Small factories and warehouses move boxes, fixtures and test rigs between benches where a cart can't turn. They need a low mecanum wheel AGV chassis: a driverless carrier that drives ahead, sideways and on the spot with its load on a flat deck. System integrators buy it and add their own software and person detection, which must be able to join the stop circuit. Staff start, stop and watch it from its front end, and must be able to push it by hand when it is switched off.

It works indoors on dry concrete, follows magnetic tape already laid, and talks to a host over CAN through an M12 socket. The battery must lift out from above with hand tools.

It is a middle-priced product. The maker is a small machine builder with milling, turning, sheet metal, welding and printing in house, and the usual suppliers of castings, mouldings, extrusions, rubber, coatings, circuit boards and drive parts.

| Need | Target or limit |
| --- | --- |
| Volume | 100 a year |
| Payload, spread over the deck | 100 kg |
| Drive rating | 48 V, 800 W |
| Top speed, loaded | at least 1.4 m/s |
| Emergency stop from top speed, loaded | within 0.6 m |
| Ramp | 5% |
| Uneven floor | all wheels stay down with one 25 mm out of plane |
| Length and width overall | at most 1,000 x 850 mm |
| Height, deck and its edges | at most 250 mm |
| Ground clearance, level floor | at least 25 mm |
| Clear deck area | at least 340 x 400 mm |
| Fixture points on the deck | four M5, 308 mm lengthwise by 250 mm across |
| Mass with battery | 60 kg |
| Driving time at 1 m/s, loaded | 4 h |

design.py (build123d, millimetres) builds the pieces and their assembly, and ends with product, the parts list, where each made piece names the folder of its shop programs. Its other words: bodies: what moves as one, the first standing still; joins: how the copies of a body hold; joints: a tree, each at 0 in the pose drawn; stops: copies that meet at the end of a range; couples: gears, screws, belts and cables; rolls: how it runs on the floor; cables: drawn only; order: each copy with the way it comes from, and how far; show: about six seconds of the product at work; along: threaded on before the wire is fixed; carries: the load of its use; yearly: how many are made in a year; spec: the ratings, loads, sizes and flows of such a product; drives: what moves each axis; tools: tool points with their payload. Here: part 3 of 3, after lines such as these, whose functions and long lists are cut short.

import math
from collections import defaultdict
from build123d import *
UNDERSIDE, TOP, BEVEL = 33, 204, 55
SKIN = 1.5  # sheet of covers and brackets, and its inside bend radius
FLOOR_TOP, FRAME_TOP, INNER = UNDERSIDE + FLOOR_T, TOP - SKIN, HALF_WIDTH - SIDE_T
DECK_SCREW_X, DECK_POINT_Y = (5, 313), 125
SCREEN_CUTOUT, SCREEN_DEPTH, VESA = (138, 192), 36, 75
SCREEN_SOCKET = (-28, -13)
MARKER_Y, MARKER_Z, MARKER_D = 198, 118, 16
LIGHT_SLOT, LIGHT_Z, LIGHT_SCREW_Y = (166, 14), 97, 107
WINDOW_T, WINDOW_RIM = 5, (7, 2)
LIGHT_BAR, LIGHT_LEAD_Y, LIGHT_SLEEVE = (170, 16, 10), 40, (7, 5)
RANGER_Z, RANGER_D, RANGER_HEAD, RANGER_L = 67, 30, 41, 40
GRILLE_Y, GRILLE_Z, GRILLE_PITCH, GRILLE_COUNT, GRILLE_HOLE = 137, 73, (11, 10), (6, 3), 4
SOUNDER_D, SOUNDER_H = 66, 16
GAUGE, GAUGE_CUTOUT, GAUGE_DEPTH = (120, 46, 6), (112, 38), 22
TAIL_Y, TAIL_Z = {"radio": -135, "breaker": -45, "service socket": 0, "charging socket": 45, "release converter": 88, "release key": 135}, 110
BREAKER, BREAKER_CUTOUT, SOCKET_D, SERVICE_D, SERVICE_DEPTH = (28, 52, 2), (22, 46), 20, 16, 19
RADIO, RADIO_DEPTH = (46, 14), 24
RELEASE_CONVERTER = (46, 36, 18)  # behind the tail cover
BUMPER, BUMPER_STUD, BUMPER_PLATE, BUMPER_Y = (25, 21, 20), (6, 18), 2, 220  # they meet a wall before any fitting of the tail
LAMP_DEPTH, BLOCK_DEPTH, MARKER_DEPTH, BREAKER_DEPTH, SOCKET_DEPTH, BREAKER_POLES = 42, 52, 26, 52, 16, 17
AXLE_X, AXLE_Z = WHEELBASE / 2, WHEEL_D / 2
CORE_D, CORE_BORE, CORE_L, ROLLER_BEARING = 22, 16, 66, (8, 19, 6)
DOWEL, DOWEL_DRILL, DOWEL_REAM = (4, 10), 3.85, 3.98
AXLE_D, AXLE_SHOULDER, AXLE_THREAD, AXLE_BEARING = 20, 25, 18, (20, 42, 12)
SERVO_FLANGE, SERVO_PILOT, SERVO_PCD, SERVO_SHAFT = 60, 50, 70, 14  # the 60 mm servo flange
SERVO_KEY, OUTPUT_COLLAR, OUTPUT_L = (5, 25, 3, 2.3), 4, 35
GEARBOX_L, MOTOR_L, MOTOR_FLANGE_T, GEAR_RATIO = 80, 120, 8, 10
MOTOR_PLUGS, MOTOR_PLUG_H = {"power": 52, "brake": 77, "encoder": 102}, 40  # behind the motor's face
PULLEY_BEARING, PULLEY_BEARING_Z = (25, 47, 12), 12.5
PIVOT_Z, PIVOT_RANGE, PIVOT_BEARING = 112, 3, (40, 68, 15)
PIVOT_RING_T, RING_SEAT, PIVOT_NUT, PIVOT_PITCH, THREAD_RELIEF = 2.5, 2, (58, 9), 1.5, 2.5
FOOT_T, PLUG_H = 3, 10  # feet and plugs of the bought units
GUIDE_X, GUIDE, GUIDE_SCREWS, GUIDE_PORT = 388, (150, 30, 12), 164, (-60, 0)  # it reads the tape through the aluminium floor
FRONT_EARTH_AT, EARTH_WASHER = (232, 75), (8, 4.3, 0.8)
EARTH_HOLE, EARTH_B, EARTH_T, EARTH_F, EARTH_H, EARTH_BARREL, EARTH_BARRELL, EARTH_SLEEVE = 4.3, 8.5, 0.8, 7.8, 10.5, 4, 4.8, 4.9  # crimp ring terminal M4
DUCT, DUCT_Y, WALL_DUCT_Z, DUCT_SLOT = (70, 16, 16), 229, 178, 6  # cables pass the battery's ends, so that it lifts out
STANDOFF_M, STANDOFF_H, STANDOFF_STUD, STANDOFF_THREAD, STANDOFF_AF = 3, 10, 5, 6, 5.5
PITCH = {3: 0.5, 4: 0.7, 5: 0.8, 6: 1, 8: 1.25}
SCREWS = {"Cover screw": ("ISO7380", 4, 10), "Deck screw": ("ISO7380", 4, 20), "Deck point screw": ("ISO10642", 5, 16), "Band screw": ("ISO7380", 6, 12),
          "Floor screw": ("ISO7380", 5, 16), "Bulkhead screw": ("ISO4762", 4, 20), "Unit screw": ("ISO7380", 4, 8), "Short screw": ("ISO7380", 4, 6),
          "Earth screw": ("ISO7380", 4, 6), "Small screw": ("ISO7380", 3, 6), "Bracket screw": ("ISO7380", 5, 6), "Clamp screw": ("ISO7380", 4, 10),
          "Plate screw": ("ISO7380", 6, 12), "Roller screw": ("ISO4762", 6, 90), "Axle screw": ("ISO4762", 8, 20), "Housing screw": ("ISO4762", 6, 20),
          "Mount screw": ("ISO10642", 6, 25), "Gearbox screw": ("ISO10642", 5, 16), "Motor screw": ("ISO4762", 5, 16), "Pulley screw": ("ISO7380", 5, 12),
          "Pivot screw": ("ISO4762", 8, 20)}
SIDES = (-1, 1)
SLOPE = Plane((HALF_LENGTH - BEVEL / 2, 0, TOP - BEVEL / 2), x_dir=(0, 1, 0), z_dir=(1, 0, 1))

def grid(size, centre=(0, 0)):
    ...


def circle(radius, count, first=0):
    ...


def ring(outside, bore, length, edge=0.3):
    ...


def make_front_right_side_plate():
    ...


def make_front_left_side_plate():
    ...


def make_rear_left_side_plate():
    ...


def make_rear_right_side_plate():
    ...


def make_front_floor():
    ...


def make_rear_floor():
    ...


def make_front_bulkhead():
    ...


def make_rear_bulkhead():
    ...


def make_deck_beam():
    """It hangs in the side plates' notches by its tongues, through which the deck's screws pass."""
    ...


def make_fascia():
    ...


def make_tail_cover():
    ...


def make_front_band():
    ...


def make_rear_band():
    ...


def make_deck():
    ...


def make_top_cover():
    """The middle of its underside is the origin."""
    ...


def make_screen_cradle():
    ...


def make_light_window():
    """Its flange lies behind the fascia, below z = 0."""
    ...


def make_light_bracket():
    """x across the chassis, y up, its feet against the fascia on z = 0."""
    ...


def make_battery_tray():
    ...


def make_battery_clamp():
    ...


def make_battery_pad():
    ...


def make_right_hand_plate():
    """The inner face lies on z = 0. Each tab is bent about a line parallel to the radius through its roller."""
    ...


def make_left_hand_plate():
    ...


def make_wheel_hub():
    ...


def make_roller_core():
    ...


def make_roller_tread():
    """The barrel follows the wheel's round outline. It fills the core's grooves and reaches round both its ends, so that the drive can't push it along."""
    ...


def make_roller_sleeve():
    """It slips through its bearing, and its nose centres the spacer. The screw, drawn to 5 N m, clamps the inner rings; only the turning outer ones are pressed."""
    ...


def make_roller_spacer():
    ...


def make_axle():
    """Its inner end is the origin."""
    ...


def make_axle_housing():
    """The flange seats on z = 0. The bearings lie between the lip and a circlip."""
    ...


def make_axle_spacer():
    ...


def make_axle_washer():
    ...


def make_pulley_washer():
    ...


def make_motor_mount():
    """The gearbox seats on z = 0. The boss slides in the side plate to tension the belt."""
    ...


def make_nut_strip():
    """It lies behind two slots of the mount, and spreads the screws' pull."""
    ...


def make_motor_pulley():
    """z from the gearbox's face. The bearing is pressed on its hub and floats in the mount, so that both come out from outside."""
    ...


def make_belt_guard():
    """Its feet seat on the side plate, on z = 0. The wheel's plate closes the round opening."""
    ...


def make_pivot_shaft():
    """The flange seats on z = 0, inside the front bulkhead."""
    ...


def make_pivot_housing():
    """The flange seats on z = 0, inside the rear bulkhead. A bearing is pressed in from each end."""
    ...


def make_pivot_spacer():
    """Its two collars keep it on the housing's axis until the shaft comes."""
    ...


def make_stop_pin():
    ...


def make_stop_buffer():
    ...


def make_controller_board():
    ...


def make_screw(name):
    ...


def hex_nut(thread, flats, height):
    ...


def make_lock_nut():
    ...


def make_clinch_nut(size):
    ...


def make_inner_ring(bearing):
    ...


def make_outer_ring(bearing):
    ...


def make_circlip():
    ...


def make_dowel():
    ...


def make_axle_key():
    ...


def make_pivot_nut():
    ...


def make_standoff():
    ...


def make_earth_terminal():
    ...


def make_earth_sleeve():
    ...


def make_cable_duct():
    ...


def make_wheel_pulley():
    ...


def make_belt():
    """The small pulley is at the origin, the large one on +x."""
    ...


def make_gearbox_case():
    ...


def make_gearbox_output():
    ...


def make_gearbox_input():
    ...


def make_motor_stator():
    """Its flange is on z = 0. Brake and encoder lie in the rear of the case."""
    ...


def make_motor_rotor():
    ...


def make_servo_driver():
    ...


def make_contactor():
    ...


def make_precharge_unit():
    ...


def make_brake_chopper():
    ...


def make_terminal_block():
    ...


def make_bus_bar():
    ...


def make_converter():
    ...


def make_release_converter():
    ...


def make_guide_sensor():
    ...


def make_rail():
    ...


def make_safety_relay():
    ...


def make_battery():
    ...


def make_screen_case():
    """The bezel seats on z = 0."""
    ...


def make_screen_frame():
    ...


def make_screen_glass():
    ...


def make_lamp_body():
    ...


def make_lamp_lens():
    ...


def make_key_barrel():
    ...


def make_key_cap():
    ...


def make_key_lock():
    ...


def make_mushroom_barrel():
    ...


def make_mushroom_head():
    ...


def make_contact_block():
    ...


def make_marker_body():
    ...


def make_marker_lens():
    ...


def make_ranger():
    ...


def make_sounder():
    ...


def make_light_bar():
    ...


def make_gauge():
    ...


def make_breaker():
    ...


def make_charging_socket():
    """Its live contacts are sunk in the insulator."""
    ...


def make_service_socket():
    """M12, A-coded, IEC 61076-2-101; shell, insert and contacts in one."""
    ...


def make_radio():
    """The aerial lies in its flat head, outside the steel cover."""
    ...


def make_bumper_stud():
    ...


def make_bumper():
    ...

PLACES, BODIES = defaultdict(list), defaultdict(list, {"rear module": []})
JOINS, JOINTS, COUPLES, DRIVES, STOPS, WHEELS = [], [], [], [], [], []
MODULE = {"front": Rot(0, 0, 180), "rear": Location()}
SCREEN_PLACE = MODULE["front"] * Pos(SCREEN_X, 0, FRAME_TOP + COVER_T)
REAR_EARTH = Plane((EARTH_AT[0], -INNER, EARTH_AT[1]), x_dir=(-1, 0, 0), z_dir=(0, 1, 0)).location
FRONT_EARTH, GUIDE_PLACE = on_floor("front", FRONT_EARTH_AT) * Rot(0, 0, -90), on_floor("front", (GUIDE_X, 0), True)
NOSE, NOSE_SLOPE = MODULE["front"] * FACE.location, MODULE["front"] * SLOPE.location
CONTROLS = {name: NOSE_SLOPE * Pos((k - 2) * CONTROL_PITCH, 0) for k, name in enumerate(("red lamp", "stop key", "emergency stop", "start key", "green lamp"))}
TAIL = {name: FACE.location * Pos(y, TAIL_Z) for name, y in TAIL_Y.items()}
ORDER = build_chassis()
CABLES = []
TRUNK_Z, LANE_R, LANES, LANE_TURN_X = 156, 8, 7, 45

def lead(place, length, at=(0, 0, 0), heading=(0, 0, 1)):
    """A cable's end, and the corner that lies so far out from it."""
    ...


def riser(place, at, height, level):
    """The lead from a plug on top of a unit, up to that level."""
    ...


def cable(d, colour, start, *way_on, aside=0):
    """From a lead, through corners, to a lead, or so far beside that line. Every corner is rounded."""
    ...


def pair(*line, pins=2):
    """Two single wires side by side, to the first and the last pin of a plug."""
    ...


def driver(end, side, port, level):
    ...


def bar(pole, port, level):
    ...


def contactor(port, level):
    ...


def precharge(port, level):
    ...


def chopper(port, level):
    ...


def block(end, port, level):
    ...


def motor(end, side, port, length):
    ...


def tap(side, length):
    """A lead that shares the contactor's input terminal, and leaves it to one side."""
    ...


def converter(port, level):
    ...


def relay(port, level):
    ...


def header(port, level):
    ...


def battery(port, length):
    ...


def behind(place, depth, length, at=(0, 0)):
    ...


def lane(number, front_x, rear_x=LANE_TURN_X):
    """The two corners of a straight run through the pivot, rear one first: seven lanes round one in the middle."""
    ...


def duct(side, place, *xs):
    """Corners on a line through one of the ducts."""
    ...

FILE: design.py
def wall_duct(*xs):
    """Corners on a line through the duct on the left side plate."""
    return [(x, DUCT[2] / 2 - INNER, WALL_DUCT_Z) for x in xs]


def earth(place, length):
    return lead(place, length, (EARTH_F - 0.8 + EARTH_BARRELL, 0, EARTH_WASHER[2] + EARTH_BARREL / 2), (1, 0, 0))


def wire_drives():
    for end in MODULE:
        for s in SIDES:
            cable(7, "orange", motor(end, s, "power", 30), driver(end, s, "motor", AXLE_Z + MOTOR_PLUG_H))
            cable(5, "green", motor(end, s, "encoder", 30), driver(end, s, "encoder", AXLE_Z + MOTOR_PLUG_H))
    cable(7, "red", battery("plus", 60), (316, -10, 158), (316, -10, TAIL_Z - BREAKER_POLES), behind(TAIL["breaker"], BREAKER_DEPTH, 34, (0, -BREAKER_POLES)))
    cable(7, "red", behind(TAIL["breaker"], BREAKER_DEPTH, 48, (0, BREAKER_POLES)), (310, -59, 135), contactor("in", 135))
    cable(7, "red", contactor("out", 135), bar("plus", 0, 135))
    cable(7, "black", battery("minus", 65), bar("minus", 0, 158))
    cable(4, "red", bar("plus", 3, 105), driver("rear", -1, "plus b", 105))
    cable(4, "black", bar("minus", 4, 105), driver("rear", -1, "minus b", 105))
    cable(4, "red", bar("plus", 2, 105), driver("rear", 1, "plus a", 105))
    cable(4, "black", bar("minus", 3, 105), driver("rear", 1, "minus a", 105))
    cable(5, "red", bar("plus", 1, 100), (262, 41, 100), (237, 41, 100), (237, 41, 48), *duct(1, "upper", 237, 50), (50, DUCT_Y, TRUNK_Z + 10), (50, 0, TRUNK_Z + 10),
          *lane(None, 270, 50), driver("front", -1, "plus a", 112))
    cable(5, "black", bar("minus", 1, 105), (229, 100, 105), (229, 100, 42), *duct(1, "inner", 229, 43), (43, 222, TRUNK_Z), (LANE_TURN_X, 12, TRUNK_Z),
          *lane(1, 290), driver("front", -1, "minus a", 118))
    for pole, colour in (("plus", "red"), ("minus", "black")):
        cable(4, colour, driver("front", -1, f"{pole} b", 98), driver("front", 1, f"{pole} a", 98))
    cable(3, "red", tap(1, 15), precharge("in", 80))
    cable(3, "red", precharge("out", 85), bar("plus", 4, 80))
    cable(4, "red", driver("rear", -1, "plus a", 100), chopper("plus", 90))
    cable(4, "black", driver("rear", -1, "minus a", 105), chopper("minus", 90))
    cable(5, "black", behind(TAIL["charging socket"], SOCKET_DEPTH, 24), (365, 41, 120), (250, 41, 120), battery("charge", 65))
    cable(3, "black", behind(SLOPE.location, GAUGE_DEPTH, 25), (335, 4, 118), (240, 4, 118), battery("gauge", 55))
    cable(3, "yellow", earth(REAR_EARTH, 64), (48, -60, 95), *lane(5, 180), (-205, -15, 55), earth(FRONT_EARTH, 28))


def wire_controls():
    cable(4, "red", tap(-1, 33), (236, -80, 42), *duct(-1, "outer", 236, 43), (43, -190, 102), converter("plus", 102))
    cable(4, "black", bar("minus", 2, 85), (290, 85, 85), (228, 85, 85), (228, 60, 42), *duct(-1, "inner", 228, 43), (43, -170, 102), converter("minus", 102))
    cable(4, "blue", converter("out b", 168), relay("supply", 168))
    cable(4, "blue", converter("out a", 112), (LANE_TURN_X, -75, 112), *lane(4, 200), header("supply", 112))
    cable(4, "grey", relay("link", 135), (LANE_TURN_X, 90, 125), *lane(0, 200), header("relay", 112))
    cable(4, "purple", driver("rear", -1, "bus b", 100), (229, -117, 100), (229, -135, 48), *duct(-1, "upper", 229, 50), (50, -DUCT_Y, TRUNK_Z), (LANE_TURN_X, -12, TRUNK_Z),
          *lane(3, 225), header("rear bus", 118))
    cable(4, "purple", driver("rear", -1, "bus a", 170), driver("rear", 1, "bus b", 170))
    cable(4, "purple", driver("rear", 1, "bus a", 105), block("rear", "bus in", 76))
    cable(4, "purple", block("rear", "bus out", 80), battery("bus", 140))
    cable(4, "purple", block("rear", "service socket", 70), behind(TAIL["service socket"], SERVICE_DEPTH, 25))
    cable(4, "purple", block("rear", "radio", 80), (395, -55, 80), behind(TAIL["radio"], RADIO_DEPTH, 20))
    cable(4, "purple", header("front bus", 100), driver("front", 1, "bus a", 100))
    cable(4, "purple", driver("front", 1, "bus b", 140), driver("front", -1, "bus a", 140))
    cable(4, "purple", header("guide", 76), riser(GUIDE_PLACE, GUIDE_PORT, GUIDE[2] + PLUG_H, 76))
    cable(5, "grey", behind(SCREEN_PLACE, SCREEN_DEPTH + PLUG_H, 20, SCREEN_SOCKET), (-275, -70, 138), (-275, -70, 80), header("screen", 80))  # a loop, to lift the cover
    cable(3, "grey", behind(NOSE, RANGER_L, 10, (0, RANGER_Z)), header("ranger", 68))
    pair(behind(NOSE, WINDOW_T + LIGHT_BAR[2] + LIGHT_SLEEVE[1], 15, (LIGHT_LEAD_Y, LIGHT_Z + 2)), header("light bar", 85))
    for s, side, key, lamp in ((-1, "a", "stop key", "red lamp"), (1, "b", "start key", "green lamp")):
        pair(behind(CONTROLS[key], BLOCK_DEPTH, 18), header(key, 112), pins=3)
        pair(behind(CONTROLS[lamp], LAMP_DEPTH, 20), (-370, -s * 100, 112), header(lamp, 100))
        pair(behind(NOSE, MARKER_DEPTH, 24, (s * MARKER_Y, MARKER_Z)), (-380, -s * 100, 86), header(f"marker {side}", 86))
        pair(behind(NOSE, SKIN + SOUNDER_H, 24, (s * GRILLE_Y, GRILLE_Z)), (-388, -s * 92, 72), header(f"sounder {side}", 72))


def wire_stop_circuit():
    cable(5, "yellow", relay("stop", 120), (15, 130, 125), *lane(6, 185, 44), (-235, 35, 100), block("front", "relay", 80))
    cable(4, "yellow", block("front", "emergency stop", 75), behind(CONTROLS["emergency stop"], BLOCK_DEPTH, 10))
    cable(3, "yellow", block("front", "reset", 75), behind(CONTROLS["start key"], BLOCK_DEPTH, 10, (0, 12)))
    cable(5, "yellow", relay("contacts", 122), (26, 232, 122), *duct(1, "outer", 26, 392), (392, 192, 55), (395, 105, 82), block("rear", "relay", 82))
    cable(5, "yellow", block("rear", "release key", 80), (360, 105, 100), behind(TAIL["release key"], BLOCK_DEPTH, 20))
    back = SKIN + RELEASE_CONVERTER[2]
    cable(3, "black", behind(SLOPE.location, GAUGE_DEPTH, 14, (40, 0)), behind(TAIL["release key"], BLOCK_DEPTH, 14, (0, 12)))
    cable(3, "black", lead(TAIL["release key"], 12, (-10, 0, -34), (-1, 0, 0)), behind(TAIL["release converter"], back, 14.5, (4, 0)))
    cable(3, "blue", block("rear", "release converter", 90), behind(TAIL["release converter"], back, 20, (-14, -8)))
    cable(5, "yellow", block("rear", "front", 86), (285, -145, 150), *wall_duct(230, 48), (30, -65, 140),
          *lane(2, 185, 43), (-215, 10, 130), block("front", "rear", 75))
    cable(3, "blue", block("rear", "precharge", 75), precharge("start", 85))
    cable(3, "blue", precharge("coil", 110), contactor("coil", 125))
    cable(4, "blue", block("rear", "contactor", 100), contactor("auxiliary", 130))
    cable(3, "yellow", block("rear", "torque off a", 105), driver("rear", -1, "torque off", 95))
    cable(3, "yellow", block("rear", "torque off b", 75), driver("rear", 1, "torque off", 122))
    cable(3, "yellow", block("front", "torque off a", 90), driver("front", -1, "torque off", 100))
    cable(3, "yellow", block("front", "torque off b", 75), driver("front", 1, "torque off", 160))
    cable(3, "blue", block("rear", "brake a", 85), (285, -15, 110), motor("rear", -1, "brake", 5))
    cable(3, "blue", block("rear", "brake b", 75), (315, 70, 100), motor("rear", 1, "brake", 5))
    cable(3, "blue", block("front", "brake a", 100), motor("front", -1, "brake", 10))
    cable(3, "blue", block("front", "brake b", 75), (-240, 50, 79), motor("front", 1, "brake", 10))


wire_drives()
wire_controls()
wire_stop_circuit()


def copies(piece, shape):
    return [place * shape for place in PLACES[piece]]


if __name__ == "__main__":
    assembly = Compound(children=[
        *copies("Front left side plate", make_front_left_side_plate()),  # Front left side plate
        *copies("Front right side plate", make_front_right_side_plate()),  # Front right side plate
        *copies("Rear left side plate", make_rear_left_side_plate()),  # Rear left side plate
        *copies("Rear right side plate", make_rear_right_side_plate()),  # Rear right side plate
        *copies("Front floor", make_front_floor()),  # Front floor
        *copies("Rear floor", make_rear_floor()),  # Rear floor
        *copies("Front bulkhead", make_front_bulkhead()),  # Front bulkhead
        *copies("Rear bulkhead", make_rear_bulkhead()),  # Rear bulkhead
        *copies("Deck beam", make_deck_beam()),  # Deck beam
        *copies("Deck", make_deck()),  # Deck
        *copies("Top cover", make_top_cover()),  # Top cover
        *copies("Fascia", make_fascia()),  # Fascia
        *copies("Tail cover", make_tail_cover()),  # Tail cover
        *copies("Front band", make_front_band()),  # Front band
        *copies("Rear band", make_rear_band()),  # Rear band
        *copies("Screen cradle", make_screen_cradle()),  # Screen cradle
        *copies("Light bracket", make_light_bracket()),  # Light bracket
        *copies("Light window", make_light_window()),  # Light window
        *copies("Battery tray", make_battery_tray()),  # Battery tray
        *copies("Battery clamp", make_battery_clamp()),  # Battery clamp
        *copies("Battery pad", make_battery_pad()),  # Battery pad
        *copies("Right-hand plate", make_right_hand_plate()),  # Right-hand plate
        *copies("Left-hand plate", make_left_hand_plate()),  # Left-hand plate
        *copies("Wheel hub", make_wheel_hub()),  # Wheel hub
        *copies("Roller core", make_roller_core()),  # Roller core
        *copies("Roller tread", make_roller_tread()),  # Roller tread
        *copies("Roller sleeve", make_roller_sleeve()),  # Roller sleeve
        *copies("Roller spacer", make_roller_spacer()),  # Roller spacer
        *copies("Axle", make_axle()),  # Axle
        *copies("Axle housing", make_axle_housing()),  # Axle housing
        *copies("Axle spacer", make_axle_spacer()),  # Axle spacer
        *copies("Axle washer", make_axle_washer()),  # Axle washer
        *copies("Pulley washer", make_pulley_washer()),  # Pulley washer
        *copies("Motor mount", make_motor_mount()),  # Motor mount
        *copies("Nut strip", make_nut_strip()),  # Nut strip
        *copies("Motor pulley", make_motor_pulley()),  # Motor pulley
        *copies("Belt guard", make_belt_guard()),  # Belt guard
        *copies("Pivot shaft", make_pivot_shaft()),  # Pivot shaft
        *copies("Pivot housing", make_pivot_housing()),  # Pivot housing
        *copies("Pivot spacer", make_pivot_spacer()),  # Pivot spacer
        *copies("Stop pin", make_stop_pin()),  # Stop pin
        *copies("Stop buffer", make_stop_buffer()),  # Stop buffer
        *copies("Controller board", make_controller_board()),  # Controller board
        *copies("Cover screw", make_screw("Cover screw")),  # Cover screw
        *copies("Deck screw", make_screw("Deck screw")),  # Deck screw
        *copies("Deck point screw", make_screw("Deck point screw")),  # Deck point screw
        *copies("Band screw", make_screw("Band screw")),  # Band screw
        *copies("Floor screw", make_screw("Floor screw")),  # Floor screw
        *copies("Bulkhead screw", make_screw("Bulkhead screw")),  # Bulkhead screw
        *copies("Unit screw", make_screw("Unit screw")),  # Unit screw
        *copies("Short screw", make_screw("Short screw")),  # Short screw
        *copies("Earth screw", make_screw("Earth screw")),  # Earth screw
        *copies("Small screw", make_screw("Small screw")),  # Small screw
        *copies("Bracket screw", make_screw("Bracket screw")),  # Bracket screw
        *copies("Clamp screw", make_screw("Clamp screw")),  # Clamp screw
        *copies("Plate screw", make_screw("Plate screw")),  # Plate screw
        *copies("Roller screw", make_screw("Roller screw")),  # Roller screw
        *copies("Axle screw", make_screw("Axle screw")),  # Axle screw
        *copies("Housing screw", make_screw("Housing screw")),  # Housing screw
        *copies("Mount screw", make_screw("Mount screw")),  # Mount screw
        *copies("Gearbox screw", make_screw("Gearbox screw")),  # Gearbox screw
        *copies("Motor screw", make_screw("Motor screw")),  # Motor screw
        *copies("Pulley screw", make_screw("Pulley screw")),  # Pulley screw
        *copies("Pivot screw", make_screw("Pivot screw")),  # Pivot screw
        *copies("Roller nut", make_lock_nut()),  # Roller nut
        *copies("Bumper nut", make_lock_nut()),  # Bumper nut
        *copies("Clinch nut M3", make_clinch_nut(3)),  # Clinch nut M3
        *copies("Clinch nut M5", make_clinch_nut(5)),  # Clinch nut M5
        *copies("Index dowel", make_dowel()),  # Index dowel
        *copies("Frame dowel", make_dowel()),  # Frame dowel
        *copies("Roller bearing inner ring", make_inner_ring(ROLLER_BEARING)),  # Roller bearing inner ring
        *copies("Roller bearing outer ring", make_outer_ring(ROLLER_BEARING)),  # Roller bearing outer ring
        *copies("Axle bearing inner ring", make_inner_ring(AXLE_BEARING)),  # Axle bearing inner ring
        *copies("Axle bearing outer ring", make_outer_ring(AXLE_BEARING)),  # Axle bearing outer ring
        *copies("Pulley bearing inner ring", make_inner_ring(PULLEY_BEARING)),  # Pulley bearing inner ring
        *copies("Pulley bearing outer ring", make_outer_ring(PULLEY_BEARING)),  # Pulley bearing outer ring
        *copies("Pivot bearing inner ring", make_inner_ring(PIVOT_BEARING)),  # Pivot bearing inner ring
        *copies("Pivot bearing outer ring", make_outer_ring(PIVOT_BEARING)),  # Pivot bearing outer ring
        *copies("Axle circlip", make_circlip()),  # Axle circlip
        *copies("Pivot ring", ring(50, PIVOT_BEARING[0], PIVOT_RING_T, edge=0)),  # Pivot ring
        *copies("Pivot nut", make_pivot_nut()),  # Pivot nut
        *copies("Axle key", make_axle_key()),  # Axle key
        *copies("Standoff", make_standoff()),  # Standoff
        *copies("Earth washer", ring(*EARTH_WASHER, edge=0)),  # Earth washer
        *copies("Earth terminal", make_earth_terminal()),  # Earth terminal
        *copies("Earth terminal sleeve", make_earth_sleeve()),  # Earth terminal sleeve
        *copies("Cable duct", make_cable_duct()),  # Cable duct
        *copies("Wheel pulley", make_wheel_pulley()),  # Wheel pulley
        *copies("Belt", make_belt()),  # Belt
        *copies("Gearbox case", make_gearbox_case()),  # Gearbox case
        *copies("Gearbox input", make_gearbox_input()),  # Gearbox input
        *copies("Gearbox output", make_gearbox_output()),  # Gearbox output
        *copies("Motor stator", make_motor_stator()),  # Motor stator
        *copies("Motor rotor", make_motor_rotor()),  # Motor rotor
        *copies("Servo driver", make_servo_driver()),  # Servo driver
        *copies("Battery", make_battery()),  # Battery
        *copies("Contactor", make_contactor()),  # Contactor
        *copies("Precharge unit", make_precharge_unit()),  # Precharge unit
        *copies("Brake chopper", make_brake_chopper()),  # Brake chopper
        *copies("Terminal block", make_terminal_block()),  # Terminal block
        *copies("Bus bar", make_bus_bar()),  # Bus bar
        *copies("Converter", make_converter()),  # Converter
        *copies("Release converter", make_release_converter()),  # Release converter
        *copies("Rail", make_rail()),  # Rail
        *copies("Safety relay", make_safety_relay()),  # Safety relay
        *copies("Guide sensor", make_guide_sensor()),  # Guide sensor
        *copies("Screen case", make_screen_case()),  # Screen case
        *copies("Screen frame", make_screen_frame()),  # Screen frame
        *copies("Screen glass", make_screen_glass()),  # Screen glass
        *copies("Red lamp body", make_lamp_body()),  # Red lamp body
        *copies("Red lamp lens", make_lamp_lens()),  # Red lamp lens
        *copies("Green lamp body", make_lamp_body()),  # Green lamp body
        *copies("Green lamp lens", make_lamp_lens()),  # Green lamp lens

        *copies("Stop key barrel", make_key_barrel()),  # Stop key barrel
        *copies("Stop key head", make_key_cap()),  # Stop key head
        *copies("Stop key contacts", make_contact_block()),  # Stop key contacts
        *copies("Start key barrel", make_key_barrel()),  # Start key barrel
        *copies("Start key head", make_key_cap()),  # Start key head
        *copies("Start key contacts", make_contact_block()),  # Start key contacts
        *copies("Emergency stop barrel", make_mushroom_barrel()),  # Emergency stop barrel
        *copies("Emergency stop head", make_mushroom_head()),  # Emergency stop head
        *copies("Emergency stop contacts", make_contact_block()),  # Emergency stop contacts
        *copies("Release key barrel", make_key_barrel()),  # Release key barrel
        *copies("Release key head", make_key_lock()),  # Release key head
        *copies("Release key contacts", make_contact_block()),  # Release key contacts
        *copies("Control nut", hex_nut(22, 27, 5)),  # Control nut
        *copies("Marker lamp body", make_marker_body()),  # Marker lamp body
        *copies("Marker lamp lens", make_marker_lens()),  # Marker lamp lens
        *copies("Marker lamp nut", hex_nut(MARKER_D, 19, 2.5)),  # Marker lamp nut
        *copies("Ranger", make_ranger()),  # Ranger
        *copies("Ranger nut", hex_nut(RANGER_D, 36, 5)),  # Ranger nut
        *copies("Sounder", make_sounder()),  # Sounder
        *copies("Light bar", make_light_bar()),  # Light bar
        *copies("Charge gauge", make_gauge()),  # Charge gauge
        *copies("Breaker", make_breaker()),  # Breaker
        *copies("Charging socket", make_charging_socket()),  # Charging socket
        *copies("Charging socket nut", hex_nut(SOCKET_D, 23, 2)),  # Charging socket nut
        *copies("Service socket", make_service_socket()),  # Service socket
        *copies("Radio", make_radio()),  # Radio
        *copies("Panel nut", hex_nut(SERVICE_D, 19, 3)),  # Panel nut
        *copies("Bumper stud", make_bumper_stud()),  # Bumper stud
        *copies("Bumper", make_bumper()),  # Bumper
    ])


def made(name, material, finish):
    return {name: {"folder": name.lower().replace(" ", "_").replace("-", "_"), "material": material, "finish": finish}}


def bought(name, what, finish, grams=None, material=None, threads=()):
    entry = {"bought": what, "finish": finish, "grams": grams, "material": material, "threads": list(threads)}
    return {name: {key: value for key, value in entry.items() if value}}


def thread(male, d, low, high, pitch=None, at=(0, 0)):
    return {"male": male, "d": d, "pitch": pitch or PITCH[d], "from": [*at, low], "to": [*at, high]}


def both_rings(name, what, grams):
    return bought(f"{name} inner ring", what, "steel", grams[0]) | bought(f"{name} outer ring", what, "steel", grams[1])


def panel_lamp(title, colour):
    what = f"signal lamp 22 mm, LED, 24 V, {colour}, screw terminals"
    return bought(f"{title} body", what, "black plastic", 14, "PA6", [thread(True, 22, -27, -SKIN, 1.5)]) | bought(f"{title} lens", what, LENS[colour], 4, "PC")


def panel_key(title, what, collar, colour):
    return (bought(f"{title} barrel", what, collar, 14, "PA6", [thread(True, 22, -13, -SKIN, 1.5)]) | bought(f"{title} head", what, colour, 6, "PC")
            | bought(f"{title} contacts", what, "grey plastic", 24, "PA6"))


ALU, SHEET_ALU, SHEET_STEEL, FREE_STEEL = "aluminium 6061-T6", "aluminium 5052-H32", "steel DC01", "free-cutting steel 11SMnPb30"
RED, GREY, BLACK, SLATE = "#e8555a paint", "#a9a9a9 paint", "#202020 paint", "#60676b paint"
LENS = {"red": "#b80c0c plastic", "green": "#12a012 plastic"}
GEARBOX = "planetary gearbox 60 mm, 10:1, 15 N m, keyed 14 shaft"
MOTOR = "brushless servo motor 60 mm, 48 V 200 W, 3000 rpm, 0.64 N m, with encoder and 24 V 6 W spring brake of 0.64 N m"
SCREEN = "touch screen panel 7 inch, 24 V 6 W, RS232"
MARKER = "panel indicator lamp 16 mm, LED, 24 V DC, white"
TERMINAL = "crimp ring terminal M4, blue, 1.5-2.5 mm2"
RUBBER_BUMPER = "rubber bumper 25 x 20, bonded to a plate with stud M6 x 18"

PIECES = (
    made("Front left side plate", ALU, BLACK) | made("Front right side plate", ALU, BLACK) | made("Rear left side plate", ALU, BLACK) | made("Rear right side plate", ALU, BLACK)
    | made("Front floor", ALU, BLACK) | made("Rear floor", ALU, BLACK) | made("Front bulkhead", ALU, BLACK) | made("Rear bulkhead", ALU, BLACK)
    | made("Deck beam", ALU, "aluminium") | made("Deck", SHEET_ALU, GREY) | made("Top cover", SHEET_ALU, GREY)
    | made("Fascia", SHEET_STEEL, RED) | made("Tail cover", SHEET_STEEL, RED) | made("Front band", SHEET_ALU, RED) | made("Rear band", SHEET_ALU, RED)
    | made("Screen cradle", SHEET_ALU, "aluminium") | made("Light bracket", SHEET_ALU, "aluminium") | made("Light window", "acrylic", "white plastic")
    | made("Battery tray", SHEET_ALU, "aluminium") | made("Battery clamp", SHEET_ALU, "aluminium") | made("Battery pad", "foam", "black rubber")
    | made("Right-hand plate", "structural steel S355", SLATE) | made("Left-hand plate", "structural steel S355", SLATE) | made("Wheel hub", ALU, "#303034 paint")
    | made("Roller core", ALU, "aluminium") | made("Roller tread", "TPU", "#3c3c3c plastic") | made("Roller sleeve", FREE_STEEL, "blackened steel")
    | made("Roller spacer", ALU, "aluminium")
    | made("Axle", "steel C45", "blackened steel") | made("Axle housing", ALU, "aluminium") | made("Axle spacer", FREE_STEEL, "blackened steel")
    | made("Axle washer", FREE_STEEL, "blackened steel") | made("Pulley washer", FREE_STEEL, "blackened steel")
    | made("Motor mount", ALU, "aluminium") | made("Nut strip", ALU, "aluminium") | made("Motor pulley", ALU, "#303034 anodised") | made("Belt guard", SHEET_ALU, BLACK)
    | made("Pivot shaft", "steel C45", "blackened steel") | made("Pivot housing", ALU, "aluminium") | made("Pivot spacer", ALU, "aluminium")
    | made("Stop pin", FREE_STEEL, "blackened steel") | made("Stop buffer", "rubber NR", "black rubber") | made("Controller board", "FR4", "green plastic")
    | {name: {"bought": f"{standard} M{d}x{length}", "finish": "blackened steel" if name == "Mount screw" else "zinc steel"} for name, (standard, d, length) in SCREWS.items()}
    | bought("Roller nut", "ISO7040 M6", "zinc steel") | bought("Bumper nut", "ISO7040 M6", "zinc steel")
    | bought("Clinch nut M3", "CLINCH M3", None) | bought("Clinch nut M5", "CLINCH M5", None)
    | bought("Index dowel", f"ISO2338 {DOWEL[0]}x{DOWEL[1]}", "blackened steel") | bought("Frame dowel", f"ISO2338 {DOWEL[0]}x{DOWEL[1]}", "steel")
    # All bearings have lip seals (2RS) and grease for life; balls and seals aren't drawn
    | both_rings("Roller bearing", "BEARING 698", (2.2, 5)) | both_rings("Axle bearing", "BEARING 6004", (24, 45)) | both_rings("Pulley bearing", "BEARING 6005", (29, 51))
    | both_rings("Pivot bearing", "ball bearing 6008-2RS, 40 x 68 x 15", (70, 120))
    | bought("Axle circlip", "bore circlip DIN 472 42 x 1.75, groove 44.5 x 1.85", "blackened steel", 5.4, "spring steel")
    | bought("Pivot ring", "support ring DIN 988 40 x 50 x 2.5", "steel", 14, "spring steel")
    | bought("Pivot nut", "self-locking shaft nut M40x1.5, 58 x 9", "steel", 85, "steel", [thread(False, PIVOT_BEARING[0], 0, PIVOT_NUT[1], PIVOT_PITCH)])
    | bought("Axle key", "parallel key DIN6885 A 6 x 6 x 63, steel C45", "steel", 17, "steel C45")
    | bought("Standoff", "brass pillar M3, 10 high, with a 5 mm stud, 5.5 across flats", "brass", 2.2, "brass",
             [thread(True, 3, -STANDOFF_STUD, -0.75), thread(False, 3, STANDOFF_H - STANDOFF_THREAD, STANDOFF_H)])
    | bought("Earth washer", "serrated lock washer M4, 8 x 4.3", "zinc steel", 0.2, "spring steel")
    | bought("Earth terminal", TERMINAL, "tin", 0.74, "copper, tinned") | bought("Earth terminal sleeve", TERMINAL, "blue plastic", 0.09, "pvc")
    | bought("Cable duct", "open cable duct 16 x 16, 70 long, adhesive back", "grey plastic", 5, "PVC")
    | bought("Wheel pulley", "timing pulley AT5, 60 teeth, 16 mm belt, bore 20, keyway, without hub", "#303034 anodised", 350, "aluminium 6061")
    | {"Belt": {"bought": "timing belt AT5, 16 wide, endless, 490 long, 98 teeth, steel cords",
                "material": "polyurethane rubber", "finish": "#404040 rubber", "grams": 27, "flexible": True}}
    | bought("Gearbox case", GEARBOX, "aluminium", 600, "aluminium", [thread(False, 5, z, z + 10, at=p) for p in circle(SERVO_PCD / 2, 4, 45) for z in (-10, -GEARBOX_L)])
    | bought("Gearbox input", GEARBOX, "steel", 100, "steel") | bought("Gearbox output", GEARBOX, "steel", 280, "steel", [thread(False, 5, OUTPUT_L - 12, OUTPUT_L)])
    | bought("Motor stator", MOTOR, "black paint", 1100, "aluminium") | bought("Motor rotor", MOTOR, "steel", 330, "steel")
    | bought("Servo driver", "servo driver 48 V (20 to 70 V), 10 A, 20 A peak, CANopen, with two-channel safe torque off", "dark blue paint", 400, "aluminium")
    | bought("Battery", "LiFePO4 battery pack 51.2 V 20 Ah with protection board, fused ports, thermistor, CAN and folding handle", "blue paint", 9000, "steel")
    | bought("Contactor", "DC contactor 100 A, coil 24 V with suppressor, mirror contact and 1 NO auxiliary contact 3 A", "black plastic", 200, "PA6")
    | bought("Precharge unit", "precharge unit 48 V, 10 ohm 50 W, fused, control 24 V, with timer and output for a contactor coil", "black plastic", 80, "PA6")
    | bought("Brake chopper", "shunt regulator 62 V with brake resistor 3.3 ohm, 50 W, 1200 W for 1 s, thermal cut-out", "aluminium", 260, "aluminium")
    | bought("Terminal block", "terminal block 24 V, 8 A, for 14 plug-in cables, with bridges, two 3 A diodes and one way fused 3 A", "grey plastic", 70, "PA6")
    | bought("Bus bar", "insulated bus bar 100 A, 5 terminals", "copper", 130, "copper")
    | bought("Converter", "DC/DC converter 48 V to 24 V, 150 W, fused", "aluminium", 450, "aluminium")
    | bought("Release converter", "DC/DC converter 48 V (36 to 75 V) to 24 V, 30 W, potted, with adhesive back", "aluminium", 65, "aluminium")
    | bought("Rail", "top hat rail EN 60715 35 x 7.5, 80 long", "zinc steel", 28, "steel")
    | bought("Safety relay", "safety relay 24 V, two channels, monitored reset, 3 safety contacts 6 A, 1 signal contact, rail clip", "yellow plastic", 150, "PA6")
    | bought("Guide sensor", "magnetic tape guide sensor 24 V, CAN, range 10 to 60 mm", "black plastic", 150, "ABS")
    | bought("Screen case", SCREEN, "#d0d0d0 plastic", 480, "ABS", [thread(False, 4, -SCREEN_DEPTH, 8 - SCREEN_DEPTH, at=p) for p in grid((VESA, VESA))])
    | bought("Screen frame", SCREEN, "#686868 plastic", 30, "PC") | bought("Screen glass", SCREEN, "#aec4e6 plastic", 55, "glass")
    | panel_lamp("Red lamp", "red") | panel_lamp("Green lamp", "green")
    | panel_key("Stop key", "push button 22 mm, metal bezel, momentary, red, 1 NC", "chrome", "#f01010 plastic")
    | panel_key("Start key", "push button 22 mm, metal bezel, momentary, green, 2 NO", "chrome", "#10d810 plastic")
    | panel_key("Emergency stop", "emergency stop button 22 mm, low 40 mm head, twist release, 2 NC", "black plastic", "#e00808 plastic")
    | panel_key("Release key", "panel key switch 22 mm, 2 positions, maintained, 2 NC + 1 NO + 1 changeover", "black plastic", "chrome")
    | bought("Control nut", "hex lock nut M22x1.5, 27 across flats, 5 high", "black plastic", 2, "PA6", [thread(False, 22, 0, 5, 1.5)])
    | bought("Marker lamp body", MARKER, "nickel", 22, "brass", [thread(True, MARKER_D, -24, 0, 1)]) | bought("Marker lamp lens", MARKER, "white plastic", 0.4, "PC")
    | bought("Marker lamp nut", "hex lock nut M16x1, 19 across flats, 2.5 high", "nickel", 2.4, "brass", [thread(False, MARKER_D, 0, 2.5, 1)])
    | bought("Ranger", "ultrasonic distance sensor M30, flush head, 24 V, switching output", "#b4b4b4 plastic", 60, "PBT", [thread(True, RANGER_D, -RANGER_L + 1, 0, 1.5)])
    | bought("Ranger nut", "hex lock nut M30x1.5, 36 across flats, 5 high", "black plastic", 4, "PA6", [thread(False, RANGER_D, 0, 5, 1.5)])
    | bought("Sounder", "warning sounder 24 V 1 W, 66 x 16, with adhesive rim", "black plastic", 45, "ABS")
    | bought("Light bar", "LED light bar 24 V 3 W, white, 170 x 16 x 10, adhesive back", "white plastic", 35, "aluminium")
    | bought("Charge gauge", "battery charge gauge 48 V, snap-in, 120 x 46", "black plastic", 70, "ABS")
    | bought("Breaker", "DC circuit breaker and main switch 32 A 80 V, slow, flat rocker, snap-in", "black plastic", 70, "PA6")
    | bought("Charging socket", "charging socket, round, 20 mm, 3 poles, 10 A", "nickel", 20, "zinc", [thread(True, SOCKET_D, 1 - SOCKET_DEPTH, 0, 1)])
    | bought("Charging socket nut", "hex lock nut M20x1, 23 across flats, 2 high", "nickel", 2.4, "brass", [thread(False, SOCKET_D, 0, 2, 1)])
    | bought("Service socket", "circular connector M12 A, 5 pins, panel, front mount, 60 V, 4 A", "nickel", 21, "brass", [thread(True, SERVICE_D, -15, 0, 1.5)])
    | bought("Radio", "Wi-Fi to CAN bridge 24 V 2 W, panel mount M16, with built-in aerial", "black plastic", 60, "PC", [thread(True, SERVICE_D, 1 - RADIO_DEPTH, 0, 1.5)])
    | bought("Panel nut", "hex lock nut M16x1.5, 19 across flats, 3 high", "nickel", 2.8, "brass", [thread(False, SERVICE_D, 0, 3, 1.5)])
    | bought("Bumper stud", RUBBER_BUMPER, "zinc steel", 10, "steel", [thread(True, BUMPER_STUD[0], -BUMPER_STUD[1], 0)]) | bought("Bumper", RUBBER_BUMPER, "black rubber", 9, "rubber")
)

product = {
    "name": "Mecanum wheel AGV chassis",
    "yearly": 100,
    "pieces": PIECES,
    "bodies": dict(BODIES),
    "joins": JOINS,
    "joints": JOINTS,
    "stops": STOPS,
    "couples": COUPLES,
    "drives": DRIVES,
    "rolls": {"along": [-1, 0, 0], "wheels": WHEELS},
    "tools": [{"on": "Deck-1", "at": [sum(DECK_SCREW_X) / 2, 0, TOP], "payload_kg": 100}],
    "carries": [{"on": ["Deck-1"], "newtons": 1000}],
    # Battery, 48 V class (51.2 V nominal): its main pole, charging socket (10 A) and gauge (1 A) each have a fuse in the pack.
    # Main rail, 32 A at the breaker, in wires of 4 mm2 and more: the contactor and the converter's input. The precharge unit (6 A for a moment) has a fuse of its own.
    # Drive rail, 48 V, 20 A rated and 40 A for seconds: contactor, bus bars, four servo drivers (10 A, 20 A peak; each motor takes 5 A, 10 A peak).
    #   Each driver feeds its motor by the 7 mm cable, and reads its encoder by the 5 mm cable.
    #   The precharge unit fills the drivers' capacitors through 10 ohm, and closes the contactor after 0.5 s, on a difference of 2 V.
    #   The brake chopper holds the rail at 62 V when the pack is full or cut off: 19 A and 1150 W, for the 215 J of a loaded stop.
    # Logic rail, 24 V, 6 A from the converter: the controller board and all that plugs into it, and at the safety relay its contacts and the rear terminal block.
    #   The service socket (4 A) hangs on that block's 3 A fused way.
    #   Board outputs: red and green lamp, markers, light bar, sounders, supply of the safety relay. Inputs: start key, stop key, ranger, state of the relay.
    #   Plugs that fit each other have the same pin-out. JST XH: outputs 2 pins, inputs 3, CAN 4, screen 5. JST VH: supply 2 pins, safety relay 3.
    #   RS232 and supply: screen. CAN: front drivers, guide sensor, and through the pivot the rear drivers, radio, service socket (host or pendant) and battery.
    # Stop circuit, all in wires: both contacts of the emergency stop go by the front terminal block to the safety relay; the user's bumper or scanner is looped in there.
    #   Relay contacts 1 and 2 feed the two safe torque off inputs of all four drivers, by the terminal blocks and the yellow 3 mm cables.
    #   Relay contact 3 feeds the precharge unit and contactor coil, and through the contactor's auxiliary contact the four brakes (1 A, blue 3 mm cables).
    #   So a stop takes the torque away and closes the brakes at once, at any speed, whatever the contactor or the program do: 0.4 m from full speed with full load.
    #   Reset: the start key's second contact, in series with the contactor's mirror contact, so that a welded contactor bars it. The board can only drop the relay.
    #   The release key opens both torque off channels and switches the brakes over to a feed of their own, to push the chassis. Its NO contact turns on the release converter,
    #   which hangs on the gauge's port, ahead of the main switch. Two diodes in the rear terminal block join that converter and the logic rail into this feed,
    #   so that neither feeds the other. With a flat pack, the service socket takes 24 V for that.
    "cables": CABLES,
    "order": ORDER,
    "show": [
        {"move": {"start key": 4}, "seconds": 0.3},
        {"move": {"start key": 0}, "light": True, "seconds": 0.3},
        {"move": {"roll": 700}, "seconds": 2.5},
        {"move": {"roll": 0}, "seconds": 2.5},
        {"move": {"stop key": 4}, "seconds": 0.3},
        {"move": {"stop key": 0}, "light": False, "seconds": 0.3},
    ],
    "spec": {"grams": 60000, "volts": 48, "watts": 800},
}
